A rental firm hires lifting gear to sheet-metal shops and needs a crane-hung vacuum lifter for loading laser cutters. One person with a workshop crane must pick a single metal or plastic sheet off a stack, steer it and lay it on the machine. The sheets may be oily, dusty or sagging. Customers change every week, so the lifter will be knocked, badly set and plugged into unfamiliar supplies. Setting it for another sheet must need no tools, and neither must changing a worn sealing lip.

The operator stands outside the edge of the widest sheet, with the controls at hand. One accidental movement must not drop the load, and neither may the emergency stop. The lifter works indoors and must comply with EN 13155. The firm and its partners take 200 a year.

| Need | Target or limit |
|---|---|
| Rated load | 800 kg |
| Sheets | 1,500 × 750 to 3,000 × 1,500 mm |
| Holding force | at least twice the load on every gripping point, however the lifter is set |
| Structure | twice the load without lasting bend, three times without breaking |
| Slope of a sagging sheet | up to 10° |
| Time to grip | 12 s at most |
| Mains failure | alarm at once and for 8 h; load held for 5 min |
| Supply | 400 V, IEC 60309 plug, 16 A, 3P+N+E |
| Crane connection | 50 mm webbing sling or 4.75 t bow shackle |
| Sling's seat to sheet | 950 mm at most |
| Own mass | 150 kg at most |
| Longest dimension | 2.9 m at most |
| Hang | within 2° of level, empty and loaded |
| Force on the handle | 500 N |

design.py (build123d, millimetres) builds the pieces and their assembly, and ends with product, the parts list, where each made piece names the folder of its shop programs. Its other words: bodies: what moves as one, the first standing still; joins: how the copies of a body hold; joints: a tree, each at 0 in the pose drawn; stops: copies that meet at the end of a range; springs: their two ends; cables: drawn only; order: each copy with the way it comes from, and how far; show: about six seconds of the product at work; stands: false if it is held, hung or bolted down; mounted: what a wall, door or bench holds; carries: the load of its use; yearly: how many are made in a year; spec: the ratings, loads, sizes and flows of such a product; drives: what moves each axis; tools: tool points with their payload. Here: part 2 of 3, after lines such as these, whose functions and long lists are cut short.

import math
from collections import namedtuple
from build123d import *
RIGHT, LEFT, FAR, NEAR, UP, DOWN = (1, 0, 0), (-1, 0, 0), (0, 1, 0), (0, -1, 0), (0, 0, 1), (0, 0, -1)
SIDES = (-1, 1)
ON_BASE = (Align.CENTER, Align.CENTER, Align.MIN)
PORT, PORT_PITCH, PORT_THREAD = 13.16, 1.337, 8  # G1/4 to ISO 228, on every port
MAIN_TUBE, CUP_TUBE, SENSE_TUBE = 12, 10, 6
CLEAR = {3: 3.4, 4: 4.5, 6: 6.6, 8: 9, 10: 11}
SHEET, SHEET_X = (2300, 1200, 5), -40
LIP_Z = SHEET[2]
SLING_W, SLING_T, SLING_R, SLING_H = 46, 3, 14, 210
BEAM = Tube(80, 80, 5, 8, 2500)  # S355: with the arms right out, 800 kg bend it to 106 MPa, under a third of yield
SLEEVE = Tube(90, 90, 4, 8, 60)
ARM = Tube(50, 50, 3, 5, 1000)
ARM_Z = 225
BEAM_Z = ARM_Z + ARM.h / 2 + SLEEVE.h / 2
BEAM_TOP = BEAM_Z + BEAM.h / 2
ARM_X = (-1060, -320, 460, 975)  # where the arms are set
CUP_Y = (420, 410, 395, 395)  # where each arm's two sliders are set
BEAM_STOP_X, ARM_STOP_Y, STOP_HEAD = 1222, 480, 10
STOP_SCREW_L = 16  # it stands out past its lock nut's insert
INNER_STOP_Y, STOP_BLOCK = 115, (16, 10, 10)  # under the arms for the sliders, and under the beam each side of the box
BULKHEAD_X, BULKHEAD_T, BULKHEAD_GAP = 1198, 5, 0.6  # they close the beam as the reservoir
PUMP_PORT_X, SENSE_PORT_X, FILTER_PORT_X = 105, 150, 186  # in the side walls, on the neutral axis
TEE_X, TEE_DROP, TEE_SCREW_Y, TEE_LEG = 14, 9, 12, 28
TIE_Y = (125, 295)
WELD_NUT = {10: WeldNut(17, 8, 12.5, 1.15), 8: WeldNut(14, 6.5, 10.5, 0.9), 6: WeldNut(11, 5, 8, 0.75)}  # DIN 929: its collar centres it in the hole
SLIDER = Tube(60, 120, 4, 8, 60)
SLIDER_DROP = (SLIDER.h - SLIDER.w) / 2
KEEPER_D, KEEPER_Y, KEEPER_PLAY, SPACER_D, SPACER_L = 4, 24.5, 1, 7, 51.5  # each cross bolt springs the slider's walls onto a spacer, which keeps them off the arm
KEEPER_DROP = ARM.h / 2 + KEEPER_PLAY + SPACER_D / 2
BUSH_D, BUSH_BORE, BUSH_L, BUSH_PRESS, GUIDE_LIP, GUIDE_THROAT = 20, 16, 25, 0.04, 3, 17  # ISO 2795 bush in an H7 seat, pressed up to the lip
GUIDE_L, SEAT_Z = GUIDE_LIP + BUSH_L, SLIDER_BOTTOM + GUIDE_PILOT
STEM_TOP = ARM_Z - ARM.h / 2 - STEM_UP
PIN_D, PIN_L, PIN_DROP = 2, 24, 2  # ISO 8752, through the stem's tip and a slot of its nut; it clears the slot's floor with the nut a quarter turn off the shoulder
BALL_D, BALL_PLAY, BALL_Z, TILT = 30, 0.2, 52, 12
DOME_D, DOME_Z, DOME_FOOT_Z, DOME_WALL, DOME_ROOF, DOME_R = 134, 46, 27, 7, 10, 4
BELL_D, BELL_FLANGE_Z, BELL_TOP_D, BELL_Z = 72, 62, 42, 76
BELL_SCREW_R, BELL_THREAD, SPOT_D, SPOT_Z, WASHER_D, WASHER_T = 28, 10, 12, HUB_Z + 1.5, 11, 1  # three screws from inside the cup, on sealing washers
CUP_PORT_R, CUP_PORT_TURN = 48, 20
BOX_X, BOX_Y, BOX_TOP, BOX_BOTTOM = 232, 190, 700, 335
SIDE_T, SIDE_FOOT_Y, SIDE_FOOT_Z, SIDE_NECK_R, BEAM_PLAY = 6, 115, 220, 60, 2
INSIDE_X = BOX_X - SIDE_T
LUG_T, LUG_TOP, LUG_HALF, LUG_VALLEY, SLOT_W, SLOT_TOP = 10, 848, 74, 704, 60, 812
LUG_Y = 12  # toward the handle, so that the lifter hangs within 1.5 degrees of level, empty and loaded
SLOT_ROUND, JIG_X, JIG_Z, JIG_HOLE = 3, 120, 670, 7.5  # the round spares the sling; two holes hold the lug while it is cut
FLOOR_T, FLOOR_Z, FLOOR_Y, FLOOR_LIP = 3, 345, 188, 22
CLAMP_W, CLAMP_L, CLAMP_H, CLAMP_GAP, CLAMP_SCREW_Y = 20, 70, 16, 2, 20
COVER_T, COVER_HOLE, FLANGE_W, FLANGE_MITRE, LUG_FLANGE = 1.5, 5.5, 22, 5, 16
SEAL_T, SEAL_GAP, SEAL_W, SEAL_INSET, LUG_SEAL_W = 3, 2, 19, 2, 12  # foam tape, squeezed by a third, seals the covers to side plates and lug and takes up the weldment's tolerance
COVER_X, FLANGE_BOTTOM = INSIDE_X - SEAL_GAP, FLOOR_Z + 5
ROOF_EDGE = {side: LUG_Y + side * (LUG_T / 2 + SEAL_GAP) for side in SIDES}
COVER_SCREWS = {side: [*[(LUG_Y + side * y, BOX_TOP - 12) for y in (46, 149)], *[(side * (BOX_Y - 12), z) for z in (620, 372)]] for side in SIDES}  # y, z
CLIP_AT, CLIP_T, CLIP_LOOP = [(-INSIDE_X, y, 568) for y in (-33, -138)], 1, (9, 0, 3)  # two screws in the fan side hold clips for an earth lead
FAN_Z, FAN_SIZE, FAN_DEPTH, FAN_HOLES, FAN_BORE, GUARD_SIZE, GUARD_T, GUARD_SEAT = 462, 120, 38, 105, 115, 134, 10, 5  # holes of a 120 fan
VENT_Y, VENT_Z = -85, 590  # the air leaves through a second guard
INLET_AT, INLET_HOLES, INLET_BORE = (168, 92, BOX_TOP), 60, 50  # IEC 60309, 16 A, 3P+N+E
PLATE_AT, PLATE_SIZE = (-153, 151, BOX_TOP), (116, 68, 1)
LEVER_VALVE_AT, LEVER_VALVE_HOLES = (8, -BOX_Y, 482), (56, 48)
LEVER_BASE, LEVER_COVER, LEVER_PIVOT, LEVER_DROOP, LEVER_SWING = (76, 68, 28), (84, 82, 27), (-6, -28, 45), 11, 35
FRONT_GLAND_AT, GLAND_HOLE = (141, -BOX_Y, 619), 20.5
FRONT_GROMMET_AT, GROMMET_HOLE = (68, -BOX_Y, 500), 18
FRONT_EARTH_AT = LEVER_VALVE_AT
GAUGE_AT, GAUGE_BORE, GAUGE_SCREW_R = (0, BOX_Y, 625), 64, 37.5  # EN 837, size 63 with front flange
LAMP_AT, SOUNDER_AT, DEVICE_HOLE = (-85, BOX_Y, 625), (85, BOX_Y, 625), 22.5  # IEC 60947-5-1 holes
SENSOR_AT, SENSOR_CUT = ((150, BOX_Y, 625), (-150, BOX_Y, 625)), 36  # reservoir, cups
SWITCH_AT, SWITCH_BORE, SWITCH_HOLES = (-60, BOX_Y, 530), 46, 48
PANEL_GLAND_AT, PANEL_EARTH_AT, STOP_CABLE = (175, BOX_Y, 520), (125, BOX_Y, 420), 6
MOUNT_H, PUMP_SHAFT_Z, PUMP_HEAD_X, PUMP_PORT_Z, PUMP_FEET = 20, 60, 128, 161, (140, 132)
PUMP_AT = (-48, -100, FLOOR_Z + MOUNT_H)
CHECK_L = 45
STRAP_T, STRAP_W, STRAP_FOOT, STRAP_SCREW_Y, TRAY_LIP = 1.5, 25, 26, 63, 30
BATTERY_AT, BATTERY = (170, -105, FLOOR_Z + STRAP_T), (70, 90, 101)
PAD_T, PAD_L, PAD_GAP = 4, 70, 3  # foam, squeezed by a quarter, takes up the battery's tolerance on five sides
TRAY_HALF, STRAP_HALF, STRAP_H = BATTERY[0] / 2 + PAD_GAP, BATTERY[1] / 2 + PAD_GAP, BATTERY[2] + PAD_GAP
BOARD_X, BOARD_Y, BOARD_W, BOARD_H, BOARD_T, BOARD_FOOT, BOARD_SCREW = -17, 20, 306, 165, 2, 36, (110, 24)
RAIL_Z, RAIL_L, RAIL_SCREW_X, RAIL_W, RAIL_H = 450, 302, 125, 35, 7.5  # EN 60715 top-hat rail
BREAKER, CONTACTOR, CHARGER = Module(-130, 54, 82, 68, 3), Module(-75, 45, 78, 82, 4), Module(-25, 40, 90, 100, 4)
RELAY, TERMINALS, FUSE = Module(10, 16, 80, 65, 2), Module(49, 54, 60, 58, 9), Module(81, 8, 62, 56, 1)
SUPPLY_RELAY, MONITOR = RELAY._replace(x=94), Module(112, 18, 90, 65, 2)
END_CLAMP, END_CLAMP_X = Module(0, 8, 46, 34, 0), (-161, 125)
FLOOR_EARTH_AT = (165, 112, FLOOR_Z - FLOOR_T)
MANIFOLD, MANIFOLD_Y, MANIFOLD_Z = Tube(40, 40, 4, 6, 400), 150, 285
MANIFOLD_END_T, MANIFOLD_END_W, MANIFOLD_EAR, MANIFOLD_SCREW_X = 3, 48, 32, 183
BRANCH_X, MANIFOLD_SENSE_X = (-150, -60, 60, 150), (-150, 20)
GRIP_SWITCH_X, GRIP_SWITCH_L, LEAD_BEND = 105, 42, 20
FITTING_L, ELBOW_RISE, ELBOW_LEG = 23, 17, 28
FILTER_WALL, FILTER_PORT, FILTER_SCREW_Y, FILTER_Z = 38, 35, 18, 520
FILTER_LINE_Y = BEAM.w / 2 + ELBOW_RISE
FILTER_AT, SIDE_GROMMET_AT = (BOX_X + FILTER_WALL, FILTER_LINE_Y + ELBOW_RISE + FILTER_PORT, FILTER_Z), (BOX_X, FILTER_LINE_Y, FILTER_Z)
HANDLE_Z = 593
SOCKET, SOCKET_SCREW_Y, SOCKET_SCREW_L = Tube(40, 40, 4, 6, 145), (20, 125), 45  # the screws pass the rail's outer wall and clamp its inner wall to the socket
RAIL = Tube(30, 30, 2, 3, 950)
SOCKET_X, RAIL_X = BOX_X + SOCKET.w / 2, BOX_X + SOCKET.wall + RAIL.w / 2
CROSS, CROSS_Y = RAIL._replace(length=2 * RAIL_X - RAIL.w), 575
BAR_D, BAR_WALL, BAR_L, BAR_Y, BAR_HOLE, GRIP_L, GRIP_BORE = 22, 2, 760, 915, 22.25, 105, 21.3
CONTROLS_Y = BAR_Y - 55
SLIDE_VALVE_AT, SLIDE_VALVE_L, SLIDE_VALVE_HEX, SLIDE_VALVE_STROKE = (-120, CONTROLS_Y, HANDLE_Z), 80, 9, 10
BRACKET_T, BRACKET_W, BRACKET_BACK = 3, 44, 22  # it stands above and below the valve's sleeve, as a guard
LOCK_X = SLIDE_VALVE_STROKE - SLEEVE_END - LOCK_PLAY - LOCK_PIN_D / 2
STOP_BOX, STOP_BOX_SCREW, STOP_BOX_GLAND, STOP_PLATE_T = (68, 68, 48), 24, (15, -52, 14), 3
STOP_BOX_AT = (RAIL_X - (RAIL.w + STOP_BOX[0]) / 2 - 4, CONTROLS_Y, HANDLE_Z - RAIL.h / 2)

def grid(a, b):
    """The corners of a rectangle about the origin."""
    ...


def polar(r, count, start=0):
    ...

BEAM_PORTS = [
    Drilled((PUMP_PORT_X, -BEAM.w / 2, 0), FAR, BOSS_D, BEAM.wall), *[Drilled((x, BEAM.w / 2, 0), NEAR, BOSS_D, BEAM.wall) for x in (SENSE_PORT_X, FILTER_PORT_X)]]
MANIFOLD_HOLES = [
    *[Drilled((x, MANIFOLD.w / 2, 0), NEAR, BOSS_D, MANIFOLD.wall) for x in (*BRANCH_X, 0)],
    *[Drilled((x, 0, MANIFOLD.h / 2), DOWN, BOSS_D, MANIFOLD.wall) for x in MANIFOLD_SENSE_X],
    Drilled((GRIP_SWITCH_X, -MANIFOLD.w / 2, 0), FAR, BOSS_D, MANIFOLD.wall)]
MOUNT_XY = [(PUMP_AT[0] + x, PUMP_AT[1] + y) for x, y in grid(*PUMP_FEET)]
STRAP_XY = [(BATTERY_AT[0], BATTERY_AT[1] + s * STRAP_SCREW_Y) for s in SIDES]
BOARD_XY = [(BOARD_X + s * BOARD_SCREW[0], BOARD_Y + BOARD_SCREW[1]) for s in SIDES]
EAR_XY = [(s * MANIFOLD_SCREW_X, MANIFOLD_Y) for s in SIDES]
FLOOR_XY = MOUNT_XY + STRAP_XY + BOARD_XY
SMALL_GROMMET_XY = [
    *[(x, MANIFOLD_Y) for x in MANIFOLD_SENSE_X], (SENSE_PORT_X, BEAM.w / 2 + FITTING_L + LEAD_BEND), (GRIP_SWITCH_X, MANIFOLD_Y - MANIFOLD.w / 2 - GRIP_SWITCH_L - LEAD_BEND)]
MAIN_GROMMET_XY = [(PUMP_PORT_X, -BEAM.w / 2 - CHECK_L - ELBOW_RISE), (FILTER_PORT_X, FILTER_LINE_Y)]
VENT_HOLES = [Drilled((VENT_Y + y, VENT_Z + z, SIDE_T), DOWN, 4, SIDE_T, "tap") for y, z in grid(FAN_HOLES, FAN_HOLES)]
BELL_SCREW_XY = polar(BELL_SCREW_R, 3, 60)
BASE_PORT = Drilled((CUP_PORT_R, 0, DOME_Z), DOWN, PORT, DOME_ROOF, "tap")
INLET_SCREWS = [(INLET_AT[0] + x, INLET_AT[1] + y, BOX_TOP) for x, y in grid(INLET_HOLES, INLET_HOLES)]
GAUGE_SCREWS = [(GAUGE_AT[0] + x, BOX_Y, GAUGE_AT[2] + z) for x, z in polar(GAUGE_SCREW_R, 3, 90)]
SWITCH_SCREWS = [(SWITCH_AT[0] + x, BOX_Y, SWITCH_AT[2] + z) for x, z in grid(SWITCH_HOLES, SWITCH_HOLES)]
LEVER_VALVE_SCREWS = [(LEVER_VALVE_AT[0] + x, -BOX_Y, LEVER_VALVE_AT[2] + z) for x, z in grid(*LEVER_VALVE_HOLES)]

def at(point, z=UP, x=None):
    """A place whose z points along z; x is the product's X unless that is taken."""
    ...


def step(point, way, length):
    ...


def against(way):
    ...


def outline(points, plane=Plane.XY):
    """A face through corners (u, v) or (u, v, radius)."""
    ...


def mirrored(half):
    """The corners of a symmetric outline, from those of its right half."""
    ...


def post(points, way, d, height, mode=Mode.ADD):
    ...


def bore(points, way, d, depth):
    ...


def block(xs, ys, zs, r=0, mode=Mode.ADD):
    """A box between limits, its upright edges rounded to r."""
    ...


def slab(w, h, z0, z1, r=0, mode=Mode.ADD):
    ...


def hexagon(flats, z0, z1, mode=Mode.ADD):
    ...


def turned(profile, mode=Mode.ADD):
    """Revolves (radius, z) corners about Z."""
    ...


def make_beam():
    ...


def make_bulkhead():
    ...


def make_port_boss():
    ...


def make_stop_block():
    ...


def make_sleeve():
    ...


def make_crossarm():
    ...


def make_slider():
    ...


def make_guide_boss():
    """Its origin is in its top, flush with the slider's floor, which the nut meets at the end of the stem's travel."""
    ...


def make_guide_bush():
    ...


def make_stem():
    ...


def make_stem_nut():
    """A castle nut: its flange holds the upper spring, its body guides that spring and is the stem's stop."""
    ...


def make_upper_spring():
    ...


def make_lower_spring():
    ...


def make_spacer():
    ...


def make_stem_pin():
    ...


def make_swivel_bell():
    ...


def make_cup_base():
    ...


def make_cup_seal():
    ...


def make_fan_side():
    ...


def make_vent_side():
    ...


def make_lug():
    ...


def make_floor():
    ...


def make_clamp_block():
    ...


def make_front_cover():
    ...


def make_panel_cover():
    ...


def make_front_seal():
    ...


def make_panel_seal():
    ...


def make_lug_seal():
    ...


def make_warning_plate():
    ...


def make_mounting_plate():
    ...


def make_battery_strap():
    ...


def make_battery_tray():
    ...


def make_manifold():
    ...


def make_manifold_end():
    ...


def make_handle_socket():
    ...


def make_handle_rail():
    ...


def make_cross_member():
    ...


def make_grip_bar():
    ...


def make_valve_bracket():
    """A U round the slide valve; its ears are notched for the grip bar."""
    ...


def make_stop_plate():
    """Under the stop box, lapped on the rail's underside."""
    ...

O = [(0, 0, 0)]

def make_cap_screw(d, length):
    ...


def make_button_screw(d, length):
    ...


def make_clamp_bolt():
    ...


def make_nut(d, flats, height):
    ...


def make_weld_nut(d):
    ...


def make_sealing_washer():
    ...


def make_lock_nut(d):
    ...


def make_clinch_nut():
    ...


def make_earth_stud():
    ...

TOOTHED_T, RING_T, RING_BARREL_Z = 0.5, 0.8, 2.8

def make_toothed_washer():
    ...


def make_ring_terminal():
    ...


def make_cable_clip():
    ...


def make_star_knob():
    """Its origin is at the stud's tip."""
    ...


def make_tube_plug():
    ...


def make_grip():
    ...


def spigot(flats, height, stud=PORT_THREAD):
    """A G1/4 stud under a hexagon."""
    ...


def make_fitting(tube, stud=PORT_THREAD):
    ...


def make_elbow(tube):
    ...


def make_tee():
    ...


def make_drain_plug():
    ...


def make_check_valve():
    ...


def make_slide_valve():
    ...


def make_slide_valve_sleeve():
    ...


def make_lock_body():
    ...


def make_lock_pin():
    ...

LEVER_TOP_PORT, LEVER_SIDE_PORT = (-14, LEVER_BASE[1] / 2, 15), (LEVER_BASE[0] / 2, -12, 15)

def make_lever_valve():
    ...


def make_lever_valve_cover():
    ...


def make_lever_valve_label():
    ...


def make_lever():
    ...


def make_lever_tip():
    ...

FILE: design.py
def make_filter():
    with BuildPart() as part:
        block((-FILTER_WALL, 30), (-FILTER_PORT, FILTER_PORT), (-16, 16), 6)
        post([(0, 0, -16)], DOWN, 60, 14)
        bore([(0, -FILTER_PORT, 0)], FAR, 9, 2 * FILTER_PORT)
        for s in SIDES:
            bore([(0, s * FILTER_PORT, 0)], (0, -s, 0), PORT, 11)
        bore([(-FILTER_WALL, s * FILTER_SCREW_Y, 0) for s in SIDES], RIGHT, 6, 12)
    return part.part


def make_filter_bowl():
    with BuildPart() as part:
        turned([(0, -30), (27, -30), (25, -115, 12), (0, -115)])
    return part.part


def make_silencer():
    with BuildPart() as part:
        spigot(17, 6)
        turned([(0, 6), (10, 6), (10, 38, 4), (0, 38)])
        bore([(0, 0, -PORT_THREAD)], UP, 8, 40)
    return part.part


PUMP_LEAD, PUMP_EARTH = (0, 48, 108), (14, 48, 108)


def make_pump():
    """Motor in the middle, a crankcase with cylinder and head at each end, cooling air through the end grilles."""
    axis, crank = (0, 0, PUMP_SHAFT_Z), 86
    with BuildPart() as part:
        post([step(axis, LEFT, 56)], RIGHT, 102, 112)
        block((-22, 22), (30, 60), (80, PUMP_LEAD[2]), 4)
        for s in SIDES:
            way = (s, 0, 0)
            post([step(axis, way, 55)], way, 108, 70)
            post([(s * crank, 0, 90)], UP, 72, 61)
            block((s * crank - 42, s * crank + 42), (-42, 42), (150, 172), 8)
            for y in range(-30, 31, 12):
                block((s * crank - 30, s * crank + 30), (y - 1.5, y + 1.5), (172, 177))
            post([(s * crank + x, y, 172) for x, y in grid(70, 70)], UP, 8.5, 4)
            post([(-45, s * 22, PUMP_PORT_Z)], RIGHT, 13, 90)
            block((s * PUMP_FEET[0] / 2 - 12, s * PUMP_FEET[0] / 2 + 12), (-PUMP_FEET[1] / 2 - 11, PUMP_FEET[1] / 2 + 11), (0, 5), 5)
            block((s * PUMP_FEET[0] / 2 - 8, s * PUMP_FEET[0] / 2 + 8), (-35, 35), (5, 25))
            bore([step(axis, way, 100)], way, 98, 22)
            for z in range(-36, 37, 9):
                reach = math.sqrt(45 ** 2 - z ** 2)
                block(sorted((s * 120, s * 126)), (-reach, reach), (PUMP_SHAFT_Z + z - 2.5, PUMP_SHAFT_Z + z + 2.5), mode=Mode.SUBTRACT)
            bore([(s * PUMP_HEAD_X, 0, PUMP_PORT_Z)], against(way), PORT, 14)
        bore([step(axis, LEFT, 101)], RIGHT, 15.1, 202)
        bore([step(axis, LEFT, 36)], RIGHT, 55, 72)
        bore([(x, y, 0) for x, y in grid(*PUMP_FEET)], UP, CLEAR[6], 5)
        bore([PUMP_LEAD], DOWN, 8.4, 8)
        bore([PUMP_EARTH], DOWN, 3.4, 8)
    return part.part


def make_pump_rotor():
    with BuildPart() as part:
        turned([(0, -118), (14, -118), (14, -104), (7.5, -104), (7.5, -35), (27, -35), (27, 35), (7.5, 35), (7.5, 104), (14, 104), (14, 118), (0, 118)])
        for s in SIDES:
            with Locations((0, 0, s * 111)), PolarLocations(29, 6):
                Box(34, 18, 1.5, rotation=(35, 0, 0))
    return part.part


def make_rubber_mount():
    with BuildPart() as part:
        turned([(0, -8), (3, -8), (3, 0), (12.5, 0), (12.5, 3), (11, MOUNT_H / 2), (12.5, MOUNT_H - 3), (12.5, MOUNT_H), (3, MOUNT_H), (3, MOUNT_H - 9), (0, MOUNT_H - 9)])
    return part.part


def make_gauge():
    with BuildPart() as part:
        turned([(0, -48), (7, -48), (7, -28), (31.5, -28), (31.5, 0), (42.5, 0), (42.5, 4), (34, 4), (33, 9), (30, 9), (30, 5), (0, 5)])
        bore([(x, y, 0) for x, y in polar(GAUGE_SCREW_R, 3, 90)], UP, 3.6, 4)
        bore([(0, 0, -48)], UP, SENSE_TUBE + 0.2, 14)
    return part.part


def make_gauge_dial():
    with BuildPart() as part:
        post([(0, 0, 5)], UP, 60, 1)
        with Locations((0, 0, 6)), PolarLocations(25, 11, -45, 297):
            Box(6, 1, 1, mode=Mode.SUBTRACT)
        extrude(outline([(-2, -4), (2, -4), (0.3, 24), (-0.3, 24)], Plane.XY.offset(6)), 1, dir=UP)
    return part.part


SENSOR_DEPTH, SENSOR_LEAD = 36, 10


def make_vacuum_switch():
    body = SENSOR_CUT - 0.4
    with BuildPart() as part:
        slab(42, 42, 0, 6, 3)
        slab(body, body, -SENSOR_DEPTH, 0, 1)
        extrude(outline(mirrored([(body / 2 - 1, -10), (SENSOR_CUT / 2 + 0.5, -COVER_T - 1), (SENSOR_CUT / 2 + 0.5, -COVER_T)]), Plane.XZ), 6, both=True)
        block((-14, 14), (-3, 14), (5, 6), 1, Mode.SUBTRACT)
        post([(x, -11, 6) for x in (-10, 0, 10)], UP, 6, 1)
        bore([(0, 5, -SENSOR_DEPTH)], UP, SENSE_TUBE + 0.2, 14)
        bore([(0, -SENSOR_LEAD, -SENSOR_DEPTH)], UP, 4.4, 8)
    return part.part


def make_grip_switch():
    with BuildPart() as part:
        spigot(24, 12)
        turned([(0, 12), (13, 12), (13, GRIP_SWITCH_L - 10, 3), (6, GRIP_SWITCH_L), (0, GRIP_SWITCH_L)])
        bore([(0, 0, -PORT_THREAD)], UP, 4, 12)
        bore([(0, 0, GRIP_SWITCH_L)], DOWN, SENSE_TUBE + 0.4, 8)
    return part.part


def make_gland(cable):
    with BuildPart() as part:
        hexagon(24, 0, 5)
        turned([(0, -10), (10, -10), (10, 9), (12, 9), (12, 26, 5), (0, 26)])
        hexagon(24, 9, 19)
        bore([(0, 0, -10)], UP, cable, 36)
    return part.part


def make_grommet(sheet, tube):
    r, inner = GROMMET_HOLE / 2, tube / 2
    with BuildPart() as part:
        turned([(inner, 2), (r + 1.5, 2, 1), (r + 1.5, 0), (r, 0), (r, -sheet), (r + 1, -sheet), (r - 0.5, -sheet - 2.5), (inner, -sheet - 2.5)])
    return part.part


# ---------------------------------------------------------------- bought: electrics

FAN_LEAD, FAN_EARTH = (FAN_SIZE / 2, 35, 28), (FAN_SIZE / 2, -35, 28)


def make_fan():
    with BuildPart() as part:
        slab(FAN_SIZE, FAN_SIZE, 0, FAN_DEPTH, 6)
        bore(O, UP, FAN_BORE, FAN_DEPTH)
        post([(0, 0, FAN_DEPTH - 5)], UP, 52, 5)
        with Locations((0, 0, FAN_DEPTH - 2)), PolarLocations(41, 4, 45):
            Box(40, 5, 4)
        post([(0, 0, 10)], UP, 40, FAN_DEPTH - 12)
        bore([(x, y, 0) for x, y in grid(FAN_HOLES, FAN_HOLES)], UP, CLEAR[4], FAN_DEPTH)
        bore([FAN_LEAD, FAN_EARTH], LEFT, 4.4, 6)
    return part.part


def make_fan_impeller():
    with BuildPart() as part:
        turned([(0, 4), (25, 4, 3), (25, FAN_DEPTH - 6), (20.1, FAN_DEPTH - 6), (20.1, 9.9), (0, 9.9)])
        with Locations((0, 0, 18)), PolarLocations(38, 5):
            Box(33, 32, 1.5, rotation=(42, 0, 0))
        bore([(0, 0, 9.9)], UP, 40.2, FAN_DEPTH)
    return part.part


def make_fan_guard():
    """The dust mat behind its grille is left out."""
    with BuildPart() as part:
        slab(GUARD_SIZE, GUARD_SIZE, 0, GUARD_T, 8)
        chamfer(part.edges().group_by(Axis.Z)[-1], 3)
        bore(O, UP, FAN_BORE, GUARD_T)
        with BuildSketch(Plane.XY.offset(GUARD_T - 3)):
            for r in range(53, 18, -6):
                Circle(r)
                Circle(r - 2.5, mode=Mode.SUBTRACT)
            Circle(16)
            with PolarLocations(36, 8):
                Rectangle(46, 2.5)
        extrude(amount=3)
        bore([(x, y, 0) for x, y in grid(FAN_HOLES, FAN_HOLES)], UP, CLEAR[4], GUARD_T)
        bore([(x, y, GUARD_SEAT) for x, y in grid(FAN_HOLES, FAN_HOLES)], UP, 8, GUARD_T)
    return part.part


INLET_DEPTH = 30


def make_inlet():
    with BuildPart() as part:
        slab(75, 75, 0, 6, 6)
        turned([(0, -INLET_DEPTH), (23, -INLET_DEPTH), (24, 0), (30, 0), (30, 14), (28, 16), (28, 54), (25, 54), (25, 18), (0, 18)])
        block((-3, 3), (-31, -27), (6, 54), 1)
        post([(x, y, 18) for x, y in polar(13.25, 5, 270)], UP, 5, 34)
        post([(0, -13.25, 18)], UP, 7, 35)  # the earth pin
        bore([(x, y, 0) for x, y in grid(INLET_HOLES, INLET_HOLES)], UP, CLEAR[4], 6)
        bore([(-6, 0, -INLET_DEPTH)], UP, 8.4, 10)
        bore([(-6, 12, -INLET_DEPTH)], UP, 3.4, 10)
    return part.part


SWITCH_DEPTH, DEVICE_DEPTH = 50, 42


def make_main_switch():
    with BuildPart() as part:
        slab(64, 64, 0, 8, 5)
        post(O, DOWN, SWITCH_BORE - 1, SWITCH_DEPTH)
        bore([(x, y, 0) for x, y in grid(SWITCH_HOLES, SWITCH_HOLES)], UP, CLEAR[4], 8)
        bore([(0, 0, 8)], DOWN, 8.1, 20)
        bore([(s * 12, 0, -SWITCH_DEPTH) for s in SIDES], UP, 8.4, 10)
    return part.part


def make_switch_knob():
    with BuildPart() as part:
        post([(0, 0, -11)], UP, 8, 20)
        post([(0, 0, 8.1)], UP, 38, 6)
        slab(10, 40, 12, 30, 4)
    return part.part


def panel_device(head):
    """A 22 mm device with the given profile in front of the panel and two terminals behind."""
    with BuildPart() as part:
        turned([(0, -DEVICE_DEPTH), (10, -DEVICE_DEPTH), (10, -18), (11, -18), (11, 0), (14.5, 0), (14.5, 4), *head])
        bore([(s * 4, 0, -DEVICE_DEPTH) for s in SIDES], UP, 2.8, 8)
    return part.part


def make_lamp():
    return panel_device([(13, 4), (13, 15, 6), (0, 15)])


def make_sounder():
    with BuildPart() as part:
        add(panel_device([(14, 16, 2), (0, 16)]))
        bore([(x, y, 16) for x, y in [(0, 0), *polar(7, 6)]], DOWN, 2.5, 4)
    return part.part


def make_stop_box():
    w, h, high = STOP_BOX
    x, y, z = STOP_BOX_GLAND
    with BuildPart() as part:
        slab(w, h, 0, high, 6)
        fillet(part.edges().group_by(Axis.Z)[-1], 3)
        post([(x, -h / 2, z)], NEAR, 18, -y - h / 2)
        bore([STOP_BOX_GLAND], FAR, STOP_CABLE + 0.2, 20)
        bore([(0, 0, high)], DOWN, 22, DEVICE_DEPTH)
        bore([(s * STOP_BOX_SCREW, 0, 0) for s in SIDES], UP, 4, 10)
    return part.part


def make_stop_button():
    return panel_device([(11, 4), (11, 16), (20, 16), (20, 28, 7), (0, 30)])


def make_din_rail():
    hat, half = 13.5, RAIL_W / 2
    with BuildPart() as part:
        extrude(outline(mirrored([(hat, 0), (hat, RAIL_H - 1), (half, RAIL_H - 1), (half, RAIL_H), (hat - 1, RAIL_H), (hat - 1, 1)]), Plane.YZ), RAIL_L / 2, both=True)
        bore([(s * RAIL_SCREW_X, 0, 0) for s in SIDES], UP, CLEAR[4], 1)
    return part.part


def pole_x(module, pole):
    return (pole + 0.5) * module.w / module.poles - module.w / 2


TERMINAL_DEPTH = 30


def make_module(module):
    """A unit for the rail: catches behind, a row of screw terminals above and below, a raised front."""
    half, edge, shoulder = module.h / 2, RAIL_W / 2, RAIL_H + module.depth - 15
    with BuildPart() as part:
        extrude(outline(mirrored([(edge + 0.1, RAIL_H), (edge + 0.1, RAIL_H - 1.05), (edge - 0.6, RAIL_H - 1.05), (edge + 1, 2.5), (half, 2.5), (half, shoulder),
                                  (half - 16, shoulder), (half - 16, shoulder + 15)]), Plane.YZ), module.w / 2, both=True)
        for x, s in [(pole_x(module, k), s) for k in range(module.poles) for s in SIDES]:
            bore([(x, s * half, TERMINAL_DEPTH)], (0, -s, 0), min(8.4, 0.9 * module.w / module.poles), 8)
            bore([(x, s * (half - 8), shoulder)], DOWN, 4.5, 5)
    return part.part


BATTERY_POLE = (25, 30)


def make_battery():
    with BuildPart() as part:
        Box(*BATTERY, align=ON_BASE)
        fillet(part.edges(), 2)
        post([(s * BATTERY_POLE[0], BATTERY_POLE[1], BATTERY[2]) for s in SIDES], UP, 7, 8)
        bore([(s * BATTERY_POLE[0], BATTERY_POLE[1], BATTERY[2] + 2) for s in SIDES], UP, 3.4, 6)
    return part.part


def make_battery_pad():
    with BuildPart() as part:
        slab(STRAP_W, PAD_L, -PAD_T, 0)
    return part.part


# ---------------------------------------------------------------- what the lifter hangs from and works on

HOOK_Z = SLOT_TOP - SLOT_W / 2 + math.sqrt(SLOT_W ** 2 - SLING_W ** 2) / 2 + math.sqrt(SLING_R ** 2 - (LUG_T / 2 - SLOT_ROUND) ** 2)  # the middle of the sling's bight


def make_sling():
    with BuildPart() as part:
        for r, top, mode in ((SLING_R + SLING_T, SLING_H, Mode.ADD), (SLING_R, SLING_H - SLING_T, Mode.SUBTRACT)):
            extrude(outline(mirrored([(r, -r, r), (r, 50, 100), (r - 8, top, r - 8.5)]), Plane.YZ), SLING_W / 2, both=True, mode=mode)
    return part.part


def make_sheet():
    with BuildPart() as part:
        Box(*SHEET, align=ON_BASE)
    return part.part


# ---------------------------------------------------------------- where the copies stand

Cup = namedtuple("Cup", "arm x y inward end turn")
INWARD = [1 if x < 0 else -1 for x in ARM_X]
CUPS = [Cup(a, x, end * y, inward, end, (0 if inward > 0 else 180) - inward * end * CUP_PORT_TURN) for a, (x, y, inward) in enumerate(zip(ARM_X, CUP_Y, INWARD)) for end in SIDES]
CUP_PLACES = [Pos(c.x, c.y, LIP_Z) * Rot(0, 0, c.turn) for c in CUPS]
ARM_PLACES = [at((x, 0, ARM_Z), UP, (inward, 0, 0)) for x, inward in zip(ARM_X, INWARD)]
KNOBS = [*[((x, BEAM.w / 2, BEAM_Z), FAR) for x in ARM_X], *[((c.x - c.inward * ARM.w / 2, c.y, ARM_Z), (-c.inward, 0, 0)) for c in CUPS]]  # tip, way out
KNOB_WALL = (SLEEVE.w - BEAM.w) / 2
STOPS = [*[((s * BEAM_STOP_X, 0, BEAM_TOP), BEAM.wall) for s in SIDES], *[((c.x, c.end * ARM_STOP_Y, ARM_Z + ARM.h / 2), ARM.wall) for c in CUPS]]  # under the head, wall
BOSSES = [(step(hole.at, tube, 1), against(hole.along)) for tube, holes in (((0, 0, BEAM_Z), BEAM_PORTS), ((0, MANIFOLD_Y, MANIFOLD_Z), MANIFOLD_HOLES)) for hole in holes]
FLOOR_NUTS = [*[(x, y, FLOOR_Z - FLOOR_T) for x, y in FLOOR_XY], *[(x, y, FLOOR_Z - FLOOR_T - MANIFOLD_END_T) for x, y in EAR_XY]]
SOCKET_SCREWS = [((s * (RAIL_X - RAIL.w / 2 + RAIL.wall), y, HANDLE_Z), (s, 0, 0)) for s in SIDES for y in SOCKET_SCREW_Y]  # tip, way out
KEEPERS = [((c.x, c.y + s * KEEPER_Y, ARM_Z - KEEPER_DROP), (-c.inward, 0, 0)) for c in CUPS for s in SIDES]  # middle, way to the head
GUARD_SCREWS = [
    *[((BOX_X + GUARD_SEAT, *hole.at[:2]), RIGHT) for hole in VENT_HOLES], *[(step(step(STOP_BOX_AT, RIGHT, s * STOP_BOX_SCREW), DOWN, STOP_PLATE_T), DOWN) for s in SIDES]]
LOCK_NUT_AT = step(step(SLIDE_VALVE_AT, RIGHT, LOCK_X), NEAR, BRACKET_BACK + BRACKET_T)
LOCK_AT = step(LOCK_NUT_AT, NEAR, WELD_NUT[10].height)
HOOK_AT = (0, LUG_Y, HOOK_Z)
FLANGE_SCREWS = [((s * BOX_X, y, z), (s, 0, 0)) for side in SIDES for s in SIDES for y, z in COVER_SCREWS[side]]
DIN_SCREWS = [(BOARD_X + s * RAIL_SCREW_X, BOARD_Y, RAIL_Z) for s in SIDES]
SMALL_SCREWS = [  # under the head, way out, from there to the clinch nut
    *[(p, way, BOX_X - COVER_X + COVER_T) for p, way in FLANGE_SCREWS], *[(step(p, UP, 6), UP, 6 + COVER_T) for p in INLET_SCREWS],
    *[(step(p, FAR, 8), FAR, 8 + COVER_T) for p in SWITCH_SCREWS], *[(step(p, FAR, 1), FAR, 1 + BOARD_T) for p in DIN_SCREWS]]
BUTTON_SCREWS = [
    *[((x, y, FLOOR_Z), UP) for x, y in EAR_XY], *[((x, y, PUMP_AT[2] + 5), UP) for x, y in MOUNT_XY],
    *[((INSIDE_X, FILTER_AT[1] + s * FILTER_SCREW_Y, FILTER_Z), LEFT) for s in SIDES], *[(step(p, FAR, COVER_T), FAR) for p in LEVER_VALVE_SCREWS],
    *[((x, y, FLOOR_Z + 2 * STRAP_T), UP) for x, y in STRAP_XY], *[((x, y, FLOOR_Z + BOARD_T), UP) for x, y in BOARD_XY]]
PAD_PLACES = [*[at((s * TRAY_HALF, 0, TRAY_LIP / 2), (s, 0, 0), UP) for s in SIDES], *[at((0, s * STRAP_HALF, STRAP_H / 2), (0, s, 0)) for s in SIDES], at((0, 0, STRAP_H))]
FAN_PLACE, FAN_SCREW_YZ = at((-INSIDE_X, 0, FAN_Z), RIGHT), [(y, FAN_Z + z) for y, z in grid(FAN_HOLES, FAN_HOLES)]
EARTHS = [(FLOOR_EARTH_AT, UP, FLOOR_T, LEFT), (FRONT_EARTH_AT, FAR, COVER_T, LEFT), (PANEL_EARTH_AT, NEAR, COVER_T, LEFT)]  # stud, its way, sheet, the wire's way
LEVER_PLACE = at(LEVER_VALVE_AT, NEAR)
LEVER_AT = tuple((LEVER_PLACE * Pos(LEVER_PIVOT)).position)
PUMP_SHAFT = step(PUMP_AT, UP, PUMP_SHAFT_Z)
PUMP_INLET, PUMP_OUTLET = (step(step(PUMP_AT, UP, PUMP_PORT_Z), way, PUMP_HEAD_X) for way in (RIGHT, LEFT))
MANIFOLD_FACE = MANIFOLD_Y + MANIFOLD.w / 2
CHECK_AT, GRIP_SWITCH_AT = (PUMP_PORT_X, -BEAM.w / 2, BEAM_Z), (GRIP_SWITCH_X, MANIFOLD_Y - MANIFOLD.w / 2, MANIFOLD_Z)
MAIN_FITTINGS = [  # on the port, way out
    ((0, MANIFOLD_FACE, MANIFOLD_Z), FAR), (step(FILTER_AT, FAR, FILTER_PORT), FAR), (tuple((LEVER_PLACE * Pos(LEVER_SIDE_PORT)).position), RIGHT),
    (step(SLIDE_VALVE_AT, RIGHT, SLIDE_VALVE_L / 2), RIGHT)]
VALVE_FITTING = (step(SLIDE_VALVE_AT, LEFT, SLIDE_VALVE_L / 2 + BRACKET_T), LEFT)  # its long stud passes the bracket's left ear and seals in the thread
MAIN_ELBOWS = [  # on the port, way out, way of the leg
    (PUMP_INLET, RIGHT, UP), (step(FILTER_AT, NEAR, FILTER_PORT), NEAR, LEFT), (tuple((LEVER_PLACE * Pos(LEVER_TOP_PORT)).position), UP, RIGHT),
    (step(CHECK_AT, NEAR, CHECK_L), NEAR, UP), ((FILTER_PORT_X, BEAM.w / 2, BEAM_Z), FAR, UP)]
BRANCH_FITTINGS = [((x, MANIFOLD_FACE, MANIFOLD_Z), FAR) for x in BRANCH_X]
SENSE_FITTINGS = [((SENSE_PORT_X, BEAM.w / 2, BEAM_Z), FAR), *[((x, MANIFOLD_Y, MANIFOLD_Z + MANIFOLD.h / 2), UP) for x in MANIFOLD_SENSE_X]]
GLANDS = [(FRONT_GLAND_AT, NEAR), (PANEL_GLAND_AT, FAR)]


def on_panel(point):
    return at(point, FAR, LEFT)


def on_rail(x):
    return on_panel((x, BOARD_Y, RAIL_Z))


if __name__ == "__main__":
    bulkhead, sleeve, crossarm, slider, bush, stem, stem_nut = make_bulkhead(), make_sleeve(), make_crossarm(), make_slider(), make_guide_bush(), make_stem(), make_stem_nut()
    upper_spring, lower_spring, bell, base, seal = make_upper_spring(), make_lower_spring(), make_swivel_bell(), make_cup_base(), make_cup_seal()
    clamp_block, socket, rail, manifold_end = make_clamp_block(), make_handle_socket(), make_handle_rail(), make_manifold_end()
    knob, knob_nut, socket_nut, small_nut = make_star_knob(), make_weld_nut(10), make_weld_nut(8), make_nut(4, 7, 3.2)
    boss, stop_block, end_clamp, valve_fitting = make_port_boss(), make_stop_block(), make_module(END_CLAMP), make_fitting(MAIN_TUBE, PORT_THREAD + BRACKET_T)
    pad, floor_nut, stop_nut, fan_nut, gauge_nut = make_battery_pad(), make_weld_nut(6), make_lock_nut(6), make_lock_nut(4), make_lock_nut(3)
    stop_screw, keeper, bell_screw, tee_screw = make_cap_screw(6, STOP_SCREW_L), make_cap_screw(KEEPER_D, SLIDER.w), make_cap_screw(6, 30), make_cap_screw(3, 16)
    socket_screw, fan_screw, clamp_bolt = make_cap_screw(8, SOCKET_SCREW_L), make_cap_screw(4, 55), make_clamp_bolt()
    small_screw, button_screw, gauge_screw, clinch_nut = make_button_screw(4, 12), make_button_screw(6, 12), make_cap_screw(3, 10), make_clinch_nut()
    cup_elbow, main_elbow, tee = make_elbow(CUP_TUBE), make_elbow(MAIN_TUBE), make_tee()
    main_fitting, branch_fitting, sense_fitting = make_fitting(MAIN_TUBE), make_fitting(CUP_TUBE), make_fitting(SENSE_TUBE)
    mount, sensor, plug, grip = make_rubber_mount(), make_vacuum_switch(), make_tube_plug(), make_grip()
    gland_nut, panel_nut, floor_grommet, main_grommet = make_nut(20, 26, 6), make_nut(22, 27, 7), make_grommet(FLOOR_T, SENSE_TUBE), make_grommet(FLOOR_T, MAIN_TUBE)
    guide_boss, spacer, stem_pin, sealing_washer, clip = make_guide_boss(), make_spacer(), make_stem_pin(), make_sealing_washer(), make_cable_clip()
    front_seal, panel_seal, lug_seal, guard, guard_screw, relay = make_front_seal(), make_panel_seal(), make_lug_seal(), make_fan_guard(), make_cap_screw(4, 10), make_module(RELAY)
    stud, toothed_washer, ring_terminal, lever_place = make_earth_stud(), make_toothed_washer(), make_ring_terminal(), LEVER_PLACE * Pos(LEVER_PIVOT) * Rot(LEVER_DROOP, 0, 0)
    assembly = Compound(children=[
        Pos(0, 0, BEAM_Z) * make_beam(),  # Beam-1
        *[at((s * BULKHEAD_X, 0, BEAM_Z - BULKHEAD_GAP), (s, 0, 0)) * bulkhead for s in SIDES],  # Bulkhead
        *[at(p, way) * boss for p, way in BOSSES],  # Port boss
        at((-BOX_X, 0, 0), RIGHT) * make_fan_side(),  # Fan side-1
        at((INSIDE_X, 0, 0), RIGHT) * make_vent_side(),  # Vent side-1
        at((0, LUG_Y + LUG_T / 2, 0), NEAR) * make_lug(),  # Lug-1
        Pos(0, 0, FLOOR_Z) * make_floor(),  # Floor-1
        *[at(p, DOWN) * floor_nut for p in FLOOR_NUTS],  # Floor nut
        *[Pos(s * (BOX_X + CLAMP_W / 2), 0, BEAM_TOP + CLAMP_GAP + CLAMP_H / 2) * clamp_block for s in SIDES],  # Clamp block
        *[Pos(s * (BOX_X + CLAMP_W / 2), t * CLAMP_SCREW_Y, BEAM_TOP + 20) * clamp_bolt for s in SIDES for t in SIDES],  # Clamp bolt
        make_front_cover(),  # Front cover-1
        make_panel_cover(),  # Panel cover-1
        *[Pos(s * (COVER_X + SEAL_T / 2), 0, 0) * front_seal for s in SIDES],  # Front seal
        *[Pos(s * (COVER_X + SEAL_T / 2), 0, 0) * panel_seal for s in SIDES],  # Panel seal
        *[Pos(0, ROOF_EDGE[side] - side * SEAL_T / 2, BOX_TOP - 2 * COVER_T - LUG_SEAL_W / 2) * lug_seal for side in SIDES],  # Lug seal

        Pos(PLATE_AT) * make_warning_plate(),  # Warning plate-1
        *[Pos(x, 0, BEAM_Z) * sleeve for x in ARM_X],  # Sleeve
        *[place * crossarm for place in ARM_PLACES],  # Crossarm
        *[at((c.x, c.y, ARM_Z - SLIDER_DROP), UP, (-c.inward, 0, 0)) * slider for c in CUPS],  # Slider
        *[at(step(p, way, SLIDER.w / 2), way) * keeper for p, way in KEEPERS],  # Cross bolt
        *[at(step(p, way, SLIDER.wall - SLIDER.w / 2), way) * spacer for p, way in KEEPERS],  # Spacer
        *[at(tip, way) * knob for tip, way in KNOBS],  # Star knob
        *[at(step(tip, way, KNOB_WALL), way) * knob_nut for tip, way in KNOBS],  # Knob nut
        at(LOCK_NUT_AT, NEAR) * knob_nut,  # Knob nut-13
        *[Pos(p) * stop_screw for p, wall in STOPS],  # Stop screw
        *[at(step(p, DOWN, wall), DOWN) * stop_nut for p, wall in STOPS],  # Stop nut
        *[Pos(c.x, c.end * INNER_STOP_Y, ARM_Z - (ARM.h + STOP_BLOCK[2]) / 2) * stop_block for c in CUPS],  # Stop block
        *[at((s * (BOX_X + STOP_BLOCK[1] / 2), 0, BEAM_Z - (BEAM.h + STOP_BLOCK[2]) / 2), UP, FAR) * stop_block for s in SIDES],  # Stop block
        *[Pos(c.x, c.y, SEAT_Z) * guide_boss for c in CUPS],  # Guide boss
        *[Pos(c.x, c.y, SEAT_Z - GUIDE_LIP) * bush for c in CUPS],  # Guide bush
        *[Pos(c.x, c.y, LIP_Z + BALL_Z) * stem for c in CUPS],  # Stem
        *[Pos(c.x, c.y, STEM_TOP) * stem_nut for c in CUPS],  # Stem nut
        *[at((c.x, c.y - PIN_L / 2, STEM_TOP - PIN_DROP), FAR) * stem_pin for c in CUPS],  # Stem pin
        *[Pos(c.x, c.y, SEAT_Z) * upper_spring for c in CUPS],  # Upper spring
        *[Pos(c.x, c.y, LIP_Z + BELL_Z) * lower_spring for c in CUPS],  # Lower spring
        *[place * bell for place in CUP_PLACES],  # Swivel bell
        *[place * at((x, y, SPOT_Z - WASHER_T), DOWN) * bell_screw for place in CUP_PLACES for x, y in BELL_SCREW_XY],  # Bell screw
        *[place * at((x, y, SPOT_Z), DOWN) * sealing_washer for place in CUP_PLACES for x, y in BELL_SCREW_XY],  # Sealing washer
        *[place * base for place in CUP_PLACES],  # Cup base
        *[place * seal for place in CUP_PLACES],  # Cup seal
        *[place * Pos(BASE_PORT.at) * cup_elbow for place in CUP_PLACES],  # Cup elbow
        *[place * Pos(0, 0, -ARM.h / 2) * tee for place in ARM_PLACES],  # Tee
        *[at((x, s * TEE_SCREW_Y, ARM_Z - ARM.h / 2 - TEE_DROP - 3), DOWN) * tee_screw for x in ARM_X for s in SIDES],  # Tee screw
        *[at((s * SOCKET_X, SOCKET.length / 2, HANDLE_Z), UP, (s, 0, 0)) * socket for s in SIDES],  # Handle socket
        *[at(step(tip, way, SOCKET.w - SOCKET.wall - RAIL.wall), way) * socket_nut for tip, way in SOCKET_SCREWS],  # Socket nut
        *[at(step(tip, way, SOCKET_SCREW_L), way) * socket_screw for tip, way in SOCKET_SCREWS],  # Socket screw
        *[at((s * RAIL_X, RAIL.length / 2, HANDLE_Z), (0, 0, s), (s, 0, 0)) * rail for s in SIDES],  # Handle rail
        Pos(0, CROSS_Y, HANDLE_Z) * make_cross_member(),  # Cross member-1
        Pos(0, BAR_Y, HANDLE_Z) * make_grip_bar(),  # Grip bar-1
        *[at((s * BAR_L / 2, BAR_Y, HANDLE_Z), (s, 0, 0)) * grip for s in SIDES],  # Grip
        *[at((s * RAIL_X, y, HANDLE_Z), way) * plug for y, way in ((0, NEAR), (RAIL.length, FAR)) for s in SIDES],  # Tube plug
        Pos(SLIDE_VALVE_AT) * make_valve_bracket(),  # Valve bracket-1
        at(SLIDE_VALVE_AT, RIGHT) * make_slide_valve(),  # Slide valve-1
        at(SLIDE_VALVE_AT, RIGHT) * make_slide_valve_sleeve(),  # Slide valve sleeve-1
        at(LOCK_AT, NEAR) * make_lock_body(),  # Release lock-1
        at(LOCK_AT, NEAR) * make_lock_pin(),  # Release lock pin-1
        Pos(step(STOP_BOX_AT, DOWN, STOP_PLATE_T)) * make_stop_plate(),  # Stop plate-1
        Pos(STOP_BOX_AT) * make_stop_box(),  # Stop box-1
        Pos(step(STOP_BOX_AT, UP, STOP_BOX[2])) * make_stop_button(),  # Stop button-1
        Pos(0, MANIFOLD_Y, MANIFOLD_Z) * make_manifold(),  # Manifold-1
        *[at((s * MANIFOLD.length / 2, MANIFOLD_Y, MANIFOLD_Z), UP, (s, 0, 0)) * manifold_end for s in SIDES],  # Manifold end
        *[at(p, way) * main_fitting for p, way in MAIN_FITTINGS],  # Main fitting
        at(*VALVE_FITTING) * valve_fitting,  # Valve fitting-1
        *[at(p, way, leg) * main_elbow for p, way, leg in MAIN_ELBOWS],  # Main elbow
        *[at(p, way) * branch_fitting for p, way in BRANCH_FITTINGS],  # Branch fitting
        *[at(p, way) * sense_fitting for p, way in SENSE_FITTINGS],  # Sense fitting
        at((0, 0, BEAM_Z - BEAM.h / 2), DOWN) * make_drain_plug(),  # Drain plug-1
        LEVER_PLACE * make_lever_valve(),  # Lever valve-1
        LEVER_PLACE * make_lever_valve_cover(),  # Lever valve cover-1
        LEVER_PLACE * make_lever_valve_label(),  # Lever valve label-1
        lever_place * make_lever(),  # Valve lever-1
        lever_place * make_lever_tip(),  # Lever tip-1
        Pos(PUMP_AT) * make_pump(),  # Vacuum pump-1
        at(PUMP_SHAFT, RIGHT) * make_pump_rotor(),  # Pump rotor-1
        *[Pos(x, y, FLOOR_Z) * mount for x, y in MOUNT_XY],  # Rubber mount
        at(CHECK_AT, NEAR) * make_check_valve(),  # Check valve-1
        at(PUMP_OUTLET, LEFT) * make_silencer(),  # Silencer-1
        Pos(FILTER_AT) * make_filter(),  # Filter-1
        Pos(FILTER_AT) * make_filter_bowl(),  # Filter bowl-1
        FAN_PLACE * make_fan(),  # Fan-1
        FAN_PLACE * make_fan_impeller(),  # Fan impeller-1
        at((-BOX_X, 0, FAN_Z), LEFT) * guard,  # Fan guard-1
        at((BOX_X, VENT_Y, VENT_Z), RIGHT) * guard,  # Fan guard-2
        *[at(p, way) * guard_screw for p, way in GUARD_SCREWS],  # Guard screw
        *[at((-BOX_X - GUARD_SEAT, y, z), LEFT) * fan_screw for y, z in FAN_SCREW_YZ],  # Fan screw
        *[at((FAN_DEPTH - INSIDE_X, y, z), RIGHT) * fan_nut for y, z in FAN_SCREW_YZ],  # Fan nut
        *[at(p, RIGHT, DOWN) * clip for p in CLIP_AT],  # Cable clip
        *[at(step(p, RIGHT, CLIP_T), RIGHT) * fan_nut for p in CLIP_AT],  # Fan nut
        Pos(step(BATTERY_AT, DOWN, STRAP_T)) * make_battery_tray(),  # Battery tray-1
        Pos(BATTERY_AT) * make_battery(),  # Battery-1
        Pos(BATTERY_AT) * make_battery_strap(),  # Battery strap-1
        *[Pos(BATTERY_AT) * place * pad for place in PAD_PLACES],  # Battery pad
        Pos(BOARD_X, BOARD_Y, FLOOR_Z) * make_mounting_plate(),  # Mounting plate-1
        on_rail(BOARD_X) * make_din_rail(),  # DIN rail-1
        on_rail(BREAKER.x) * make_module(BREAKER),  # Breaker-1
        on_rail(CONTACTOR.x) * make_module(CONTACTOR),  # Contactor-1
        on_rail(CHARGER.x) * make_module(CHARGER),  # Charger-1
        *[on_rail(module.x) * relay for module in (RELAY, SUPPLY_RELAY)],  # Relay
        on_rail(MONITOR.x) * make_module(MONITOR),  # Phase monitor-1
        on_rail(TERMINALS.x) * make_module(TERMINALS),  # Terminal block-1
        on_rail(FUSE.x) * make_module(FUSE),  # Battery fuse-1
        *[on_rail(x) * end_clamp for x in END_CLAMP_X],  # End clamp
        Pos(INLET_AT) * make_inlet(),  # Mains inlet-1
        on_panel(SWITCH_AT) * make_main_switch(),  # Main switch-1
        on_panel(SWITCH_AT) * make_switch_knob(),  # Main switch knob-1
        on_panel(GAUGE_AT) * make_gauge(),  # Gauge-1
        on_panel(GAUGE_AT) * make_gauge_dial(),  # Gauge dial-1
        *[at(step(p, FAR, 4), FAR) * gauge_screw for p in GAUGE_SCREWS],  # Gauge screw
        *[at(step(p, NEAR, COVER_T), NEAR) * gauge_nut for p in GAUGE_SCREWS],  # Gauge nut
        *[on_panel(p) * sensor for p in SENSOR_AT],  # Vacuum switch
        at(GRIP_SWITCH_AT, NEAR) * make_grip_switch(),  # Grip switch-1
        on_panel(LAMP_AT) * make_lamp(),  # Ready lamp-1
        on_panel(SOUNDER_AT) * make_sounder(),  # Alarm sounder-1
        *[at(step(p, NEAR, COVER_T), NEAR) * panel_nut for p in (LAMP_AT, SOUNDER_AT)],  # Panel nut
        at(*GLANDS[0]) * make_gland(MAIN_TUBE),  # Gland-1
        at(*GLANDS[1]) * make_gland(STOP_CABLE),  # Cable gland-1
        *[at(step(p, way, -COVER_T), against(way)) * gland_nut for p, way in GLANDS],  # Gland nut
        at(FRONT_GROMMET_AT, NEAR) * make_grommet(COVER_T, MAIN_TUBE),  # Cover grommet-1
        at(SIDE_GROMMET_AT, RIGHT) * make_grommet(SIDE_T, MAIN_TUBE),  # Side grommet-1
        *[Pos(x, y, FLOOR_Z) * floor_grommet for x, y in SMALL_GROMMET_XY],  # Floor grommet
        *[Pos(x, y, FLOOR_Z) * main_grommet for x, y in MAIN_GROMMET_XY],  # Main grommet
        *[at(p, way) * stud for p, way, sheet, wire in EARTHS],  # Earth stud
        *[at(step(p, way, sheet), way, wire) * ring_terminal for p, way, sheet, wire in EARTHS],  # Earth terminal
        *[at(step(p, way, sheet + RING_T), way) * toothed_washer for p, way, sheet, wire in EARTHS],  # Toothed washer
        *[at(step(p, way, sheet + TOOTHED_T + RING_T), way) * small_nut for p, way, sheet, wire in EARTHS],  # Earth nut
        *[at(p, way) * small_screw for p, way, grip_length in SMALL_SCREWS],  # Cover screw
        *[at(step(p, LEFT, SIDE_T), LEFT) * small_screw for p in CLIP_AT],  # Cover screw
        *[at(step(p, way, -grip_length), against(way)) * clinch_nut for p, way, grip_length in SMALL_SCREWS],  # Clinch nut
        *[at(p, way) * button_screw for p, way in BUTTON_SCREWS],  # Button screw
        Pos(HOOK_AT) * make_sling(),  # Sling-1
        Pos(SHEET_X, 0, 0) * make_sheet(),  # Sheet-1
    ])


# ---------------------------------------------------------------- tubes and wiring

def run(d, finish, *points, body="frame"):
    """A tube or cable through points; a point may carry the way it runs there, and a body's name holds for the points after it."""
    stations = []
    for p in points:
        if isinstance(p, str):
            body = p
        else:
            stations.append([body, *(p if len(p) == 2 else (p, None))])
    for before, here, after in zip(stations, stations[1:], stations[2:]):
        a, b = Vector(here[1]) - Vector(before[1]), Vector(after[1]) - Vector(here[1])
        here[2] = here[2] or tuple((a.normalized() + b.normalized()).normalized())
    return {"d": d, "finish": finish, "through": stations}


def leaves(point, way, length=0):
    return step(point, way, length), way


def enters(point, way, length=0):
    return step(point, way, length), against(way)


def mouth(fitting):
    """The mouth of a straight fitting or an elbow, and the way it faces."""
    return (step(*fitting, FITTING_L), fitting[1]) if len(fitting) == 2 else (step(step(*fitting[:2], ELBOW_RISE), fitting[2], ELBOW_LEG), fitting[2])


def terminal(module, pole, way):
    return step((module.x - pole_x(module, pole), BOARD_Y + TERMINAL_DEPTH, RAIL_Z), way, module.h / 2), way


def behind(point, depth, dx=0, dz=0):
    return (point[0] + dx, point[1] - depth, point[2] + dz), NEAR


def earth(k):
    point, way, sheet, wire = EARTHS[k]
    return step(step(point, way, sheet + RING_BARREL_Z), wire, 17), wire


def through_floor(xy, way):
    return [((*xy, z), way) for z in (FLOOR_Z - FLOOR_T - 3, FLOOR_Z + 3)[::way[2]]]


def cup_tube(k):
    c, under = CUPS[k], ARM_Z - ARM.h / 2
    out = (math.cos(math.radians(c.turn)), math.sin(math.radians(c.turn)), 0)
    along, x = (0, c.end, 0), c.x + c.inward * TEE_X
    return run(CUP_TUBE, TUBE_BLACK, f"arm {c.arm + 1}", ((x, c.end * TEE_LEG, under - TEE_DROP), along), *[((x, c.end * y, under - CUP_TUBE / 2 - 0.5), along) for y in TIE_Y], f"cup {k + 1}",
               (c.x + c.inward * 80, c.y - c.end * 45, 175), ((c.x + c.inward * 130, c.y - c.end * 42, 115), DOWN),
               enters((c.x, c.y, LIP_Z + DOME_Z + ELBOW_RISE), out, CUP_PORT_R + ELBOW_LEG))


def arm_tube(a, *slack):
    tee_mouth = (ARM_X[a], 0, ARM_Z - ARM.h / 2 - TEE_DROP), (INWARD[a], 0, 0), TEE_X + TEE_LEG
    return run(CUP_TUBE, TUBE_BLACK, mouth(BRANCH_FITTINGS[a]), *slack, f"arm {a + 1}", enters(*tee_mouth))


def recoil(side):
    """The coiled part of an inner arm's tube, under the box: it draws in the slack and keeps it off the sheet."""
    x, y, z = RECOIL_AT
    quarters = [(k, math.sin(k * math.pi / 2), math.cos(k * math.pi / 2)) for k in range(4 * RECOIL_TURNS)]
    return [((side * 55, 280, 243), DOWN), ((side * 40, 235, z + RECOIL_R), NEAR),
            *[((side * (x + k * RECOIL_PITCH / 4), y - RECOIL_R * sin, z + RECOIL_R * cos), (side * RECOIL_PITCH / (2 * math.pi * RECOIL_R), -cos, -sin)) for k, sin, cos in quarters],
            (side * (x + RECOIL_TURNS * RECOIL_PITCH + 35), y + 5, z + RECOIL_R)]


def tie(body, centre, across, tube, d, height, up=UP):
    """A cable tie round a square tube and the hose of diameter d that lies on its `across` side."""
    flat, out, hose, r = tube.w / 2 - tube.r - 1, tube.w / 2 + TIE_D, tube.w / 2 + d / 2 + 0.5, d / 2 + TIE_D
    loop = [(-flat, out, 1, 0), (flat, out, 1, 0), (hose + r, height, 0, -1), (min(hose, hose + height + flat), -max(out, r - height), -1, 0), (-flat, -out, -1, 0), (-out, -flat, 0, 1), (-out, out + 5, 0, 1)]
    return run(TIE_D, "white plastic", body, *[(step(step(centre, across, u), up, v), step(step((0, 0, 0), across, du), up, dv)) for u, v, du, dv in loop])


def service_loop(x, top):
    """Slack under the roof, so that the panel cover draws back 150 with everything connected."""
    return [((x, 30, top - 40), UP), ((x, 65, top), FAR), ((x, 100, top - 35), DOWN)]


TIE_D, TUBE_BLACK, RAIL_TIE_Y = 2, "black plastic", (750, 470, 380)
RECOIL_AT, RECOIL_R, RECOIL_TURNS, RECOIL_PITCH = (30, 35, 165), 35, 5, 24
RAIL_TUBE_X, UNDER_CROSS = RAIL_X - RAIL.w / 2 - MAIN_TUBE / 2 - 0.5, HANDLE_Z - CROSS.h / 2 - MAIN_TUBE / 2 - 2
RAIL_CABLE_X, RAIL_CABLE_Z = RAIL_X - RAIL.w / 2 - STOP_CABLE / 2 - 0.5, HANDLE_Z - 10

# Vacuum: cups > tees > manifold > slide valve > filter > beam (reservoir, 11.7 L) > check valve, in the beam's port > lever valve > pump > silencer.
# Release vents the cups only. The check valve holds the vacuum if the power fails or a tube on the pump's side of it is torn off.
# The lever valve springs back to open. Held up, it lets air in behind the check valve: the daily proof that this is tight
# Each arm's tube reaches the far end of its slide. When an outer arm is set in, its tube's spare length is looped over the inner arm.
TUBES = [
    *[cup_tube(k) for k in range(len(CUPS))],
    arm_tube(0, (-158, 300, 270), ((-215, 340, 240), LEFT), ((-268, 275, 255), NEAR), (-330, 130, 275), (-440, 70, 235), (-690, 5, 200), ((-810, 0, 90), LEFT), (-920, 0, 165)),
    arm_tube(1, *recoil(-1)), arm_tube(2, *recoil(1)),
    arm_tube(3, (165, 360, 255), ((245, 395, 195), RIGHT), (325, 300, 150), (400, 160, 130), (560, 60, 80), ((720, 0, 35), RIGHT), (850, 0, 135)),
    run(MAIN_TUBE, TUBE_BLACK, mouth(VALVE_FITTING), ((-RAIL_TUBE_X + 2, CONTROLS_Y - 40, HANDLE_Z), NEAR), ((-RAIL_TUBE_X, RAIL_TIE_Y[0], HANDLE_Z), NEAR),
        ((-RAIL_TUBE_X, CROSS_Y, UNDER_CROSS), NEAR), *[((-RAIL_TUBE_X, y, HANDLE_Z), NEAR) for y in RAIL_TIE_Y[1:]], (-150, 260, 520), (-20, 320, 380), enters(*mouth(MAIN_FITTINGS[0]))),
    run(MAIN_TUBE, TUBE_BLACK, mouth(MAIN_FITTINGS[3]), ((-10, CONTROLS_Y - 45, HANDLE_Z), NEAR), ((-20, CROSS_Y + 10, UNDER_CROSS), NEAR), ((25, 540, UNDER_CROSS + 4), RIGHT),
        ((110, 553, HANDLE_Z - 8), RIGHT), ((180, 553, HANDLE_Z - 8), RIGHT), ((RAIL_TUBE_X, 505, HANDLE_Z), NEAR), ((RAIL_TUBE_X, RAIL_TIE_Y[2], HANDLE_Z), NEAR),
        (RAIL_TUBE_X - 3, 300, 565), enters(*mouth(MAIN_FITTINGS[1]))),
    run(MAIN_TUBE, TUBE_BLACK, mouth(MAIN_ELBOWS[1]), leaves(SIDE_GROMMET_AT, LEFT, SIDE_T + 2), ((FILTER_PORT_X, FILTER_LINE_Y, FILTER_Z - 40), DOWN), enters(*mouth(MAIN_ELBOWS[4]))),
    run(MAIN_TUBE, TUBE_BLACK, mouth(MAIN_ELBOWS[0]), enters(FRONT_GLAND_AT, FAR, 14), leaves(FRONT_GLAND_AT, NEAR, 26), ((141, -258, 577), DOWN),
        ((100, -240, 533), (-1, 0.5, 0)), enters(*mouth(MAIN_ELBOWS[2]))),
    run(MAIN_TUBE, TUBE_BLACK, mouth(MAIN_FITTINGS[2]), (140, -210, 460), ((205, -215, 395), DOWN), ((148, -225, 340), LEFT), ((94, -238, 388), UP), ((138, -247, 432), RIGHT),
        ((182, -255, 476), UP), ((136, -255, 520), LEFT), enters(FRONT_GROMMET_AT, NEAR, 4), leaves(FRONT_GROMMET_AT, FAR, 5), ((*MAIN_GROMMET_XY[0], 420), DOWN), enters(*mouth(MAIN_ELBOWS[3]))),
    run(SENSE_TUBE, TUBE_BLACK, mouth(SENSE_FITTINGS[0]), ((*SMALL_GROMMET_XY[2], BEAM_Z + LEAD_BEND), UP), through_floor(SMALL_GROMMET_XY[2], UP)[1], (150, 45, 520),
        ((128, 28, 640), UP), ((128, 65, 682), FAR), (135, 110, 655), enters(*behind(SENSOR_AT[0], SENSOR_DEPTH, dz=5))),
    run(SENSE_TUBE, TUBE_BLACK, mouth(SENSE_FITTINGS[1]), ((MANIFOLD_SENSE_X[0], MANIFOLD_Y, FLOOR_Z + 10), UP), (-180, 130, 500), ((-190, 65, 590), UP), (-170, 90, 635),
        enters(*behind(SENSOR_AT[1], SENSOR_DEPTH, dz=5))),
    run(SENSE_TUBE, TUBE_BLACK, mouth(SENSE_FITTINGS[2]), ((MANIFOLD_SENSE_X[1], MANIFOLD_Y, FLOOR_Z + 10), UP), (15, 135, 490), (8, 65, 545), ((2, 52, 595), UP), (0, 85, 625), enters(*behind(GAUGE_AT, 48))),
]

# The ties are releasable, and move along the arm when a slider is set further in; they are drawn fast
TIES = [
    *[tie(f"arm {c.arm + 1}", (c.x, c.end * y, ARM_Z), DOWN, ARM, CUP_TUBE, -TEE_X, (-c.inward, 0, 0)) for c in CUPS for y in TIE_Y],
    *[tie("frame", (s * RAIL_X, y, HANDLE_Z), (-s, 0, 0), RAIL, MAIN_TUBE, 0) for s in SIDES for y in RAIL_TIE_Y], tie("frame", (180, CROSS_Y, HANDLE_Z), NEAR, RAIL, MAIN_TUBE, -8)]

GREY, RED, BLACK, EARTH = "grey plastic", "red plastic", "black plastic", "green plastic"
BATTERY_TOP = [((BATTERY_AT[0] + s * BATTERY_POLE[0], BATTERY_AT[1] + BATTERY_POLE[1], BATTERY_AT[2] + BATTERY[2] + 8), UP) for s in SIDES]
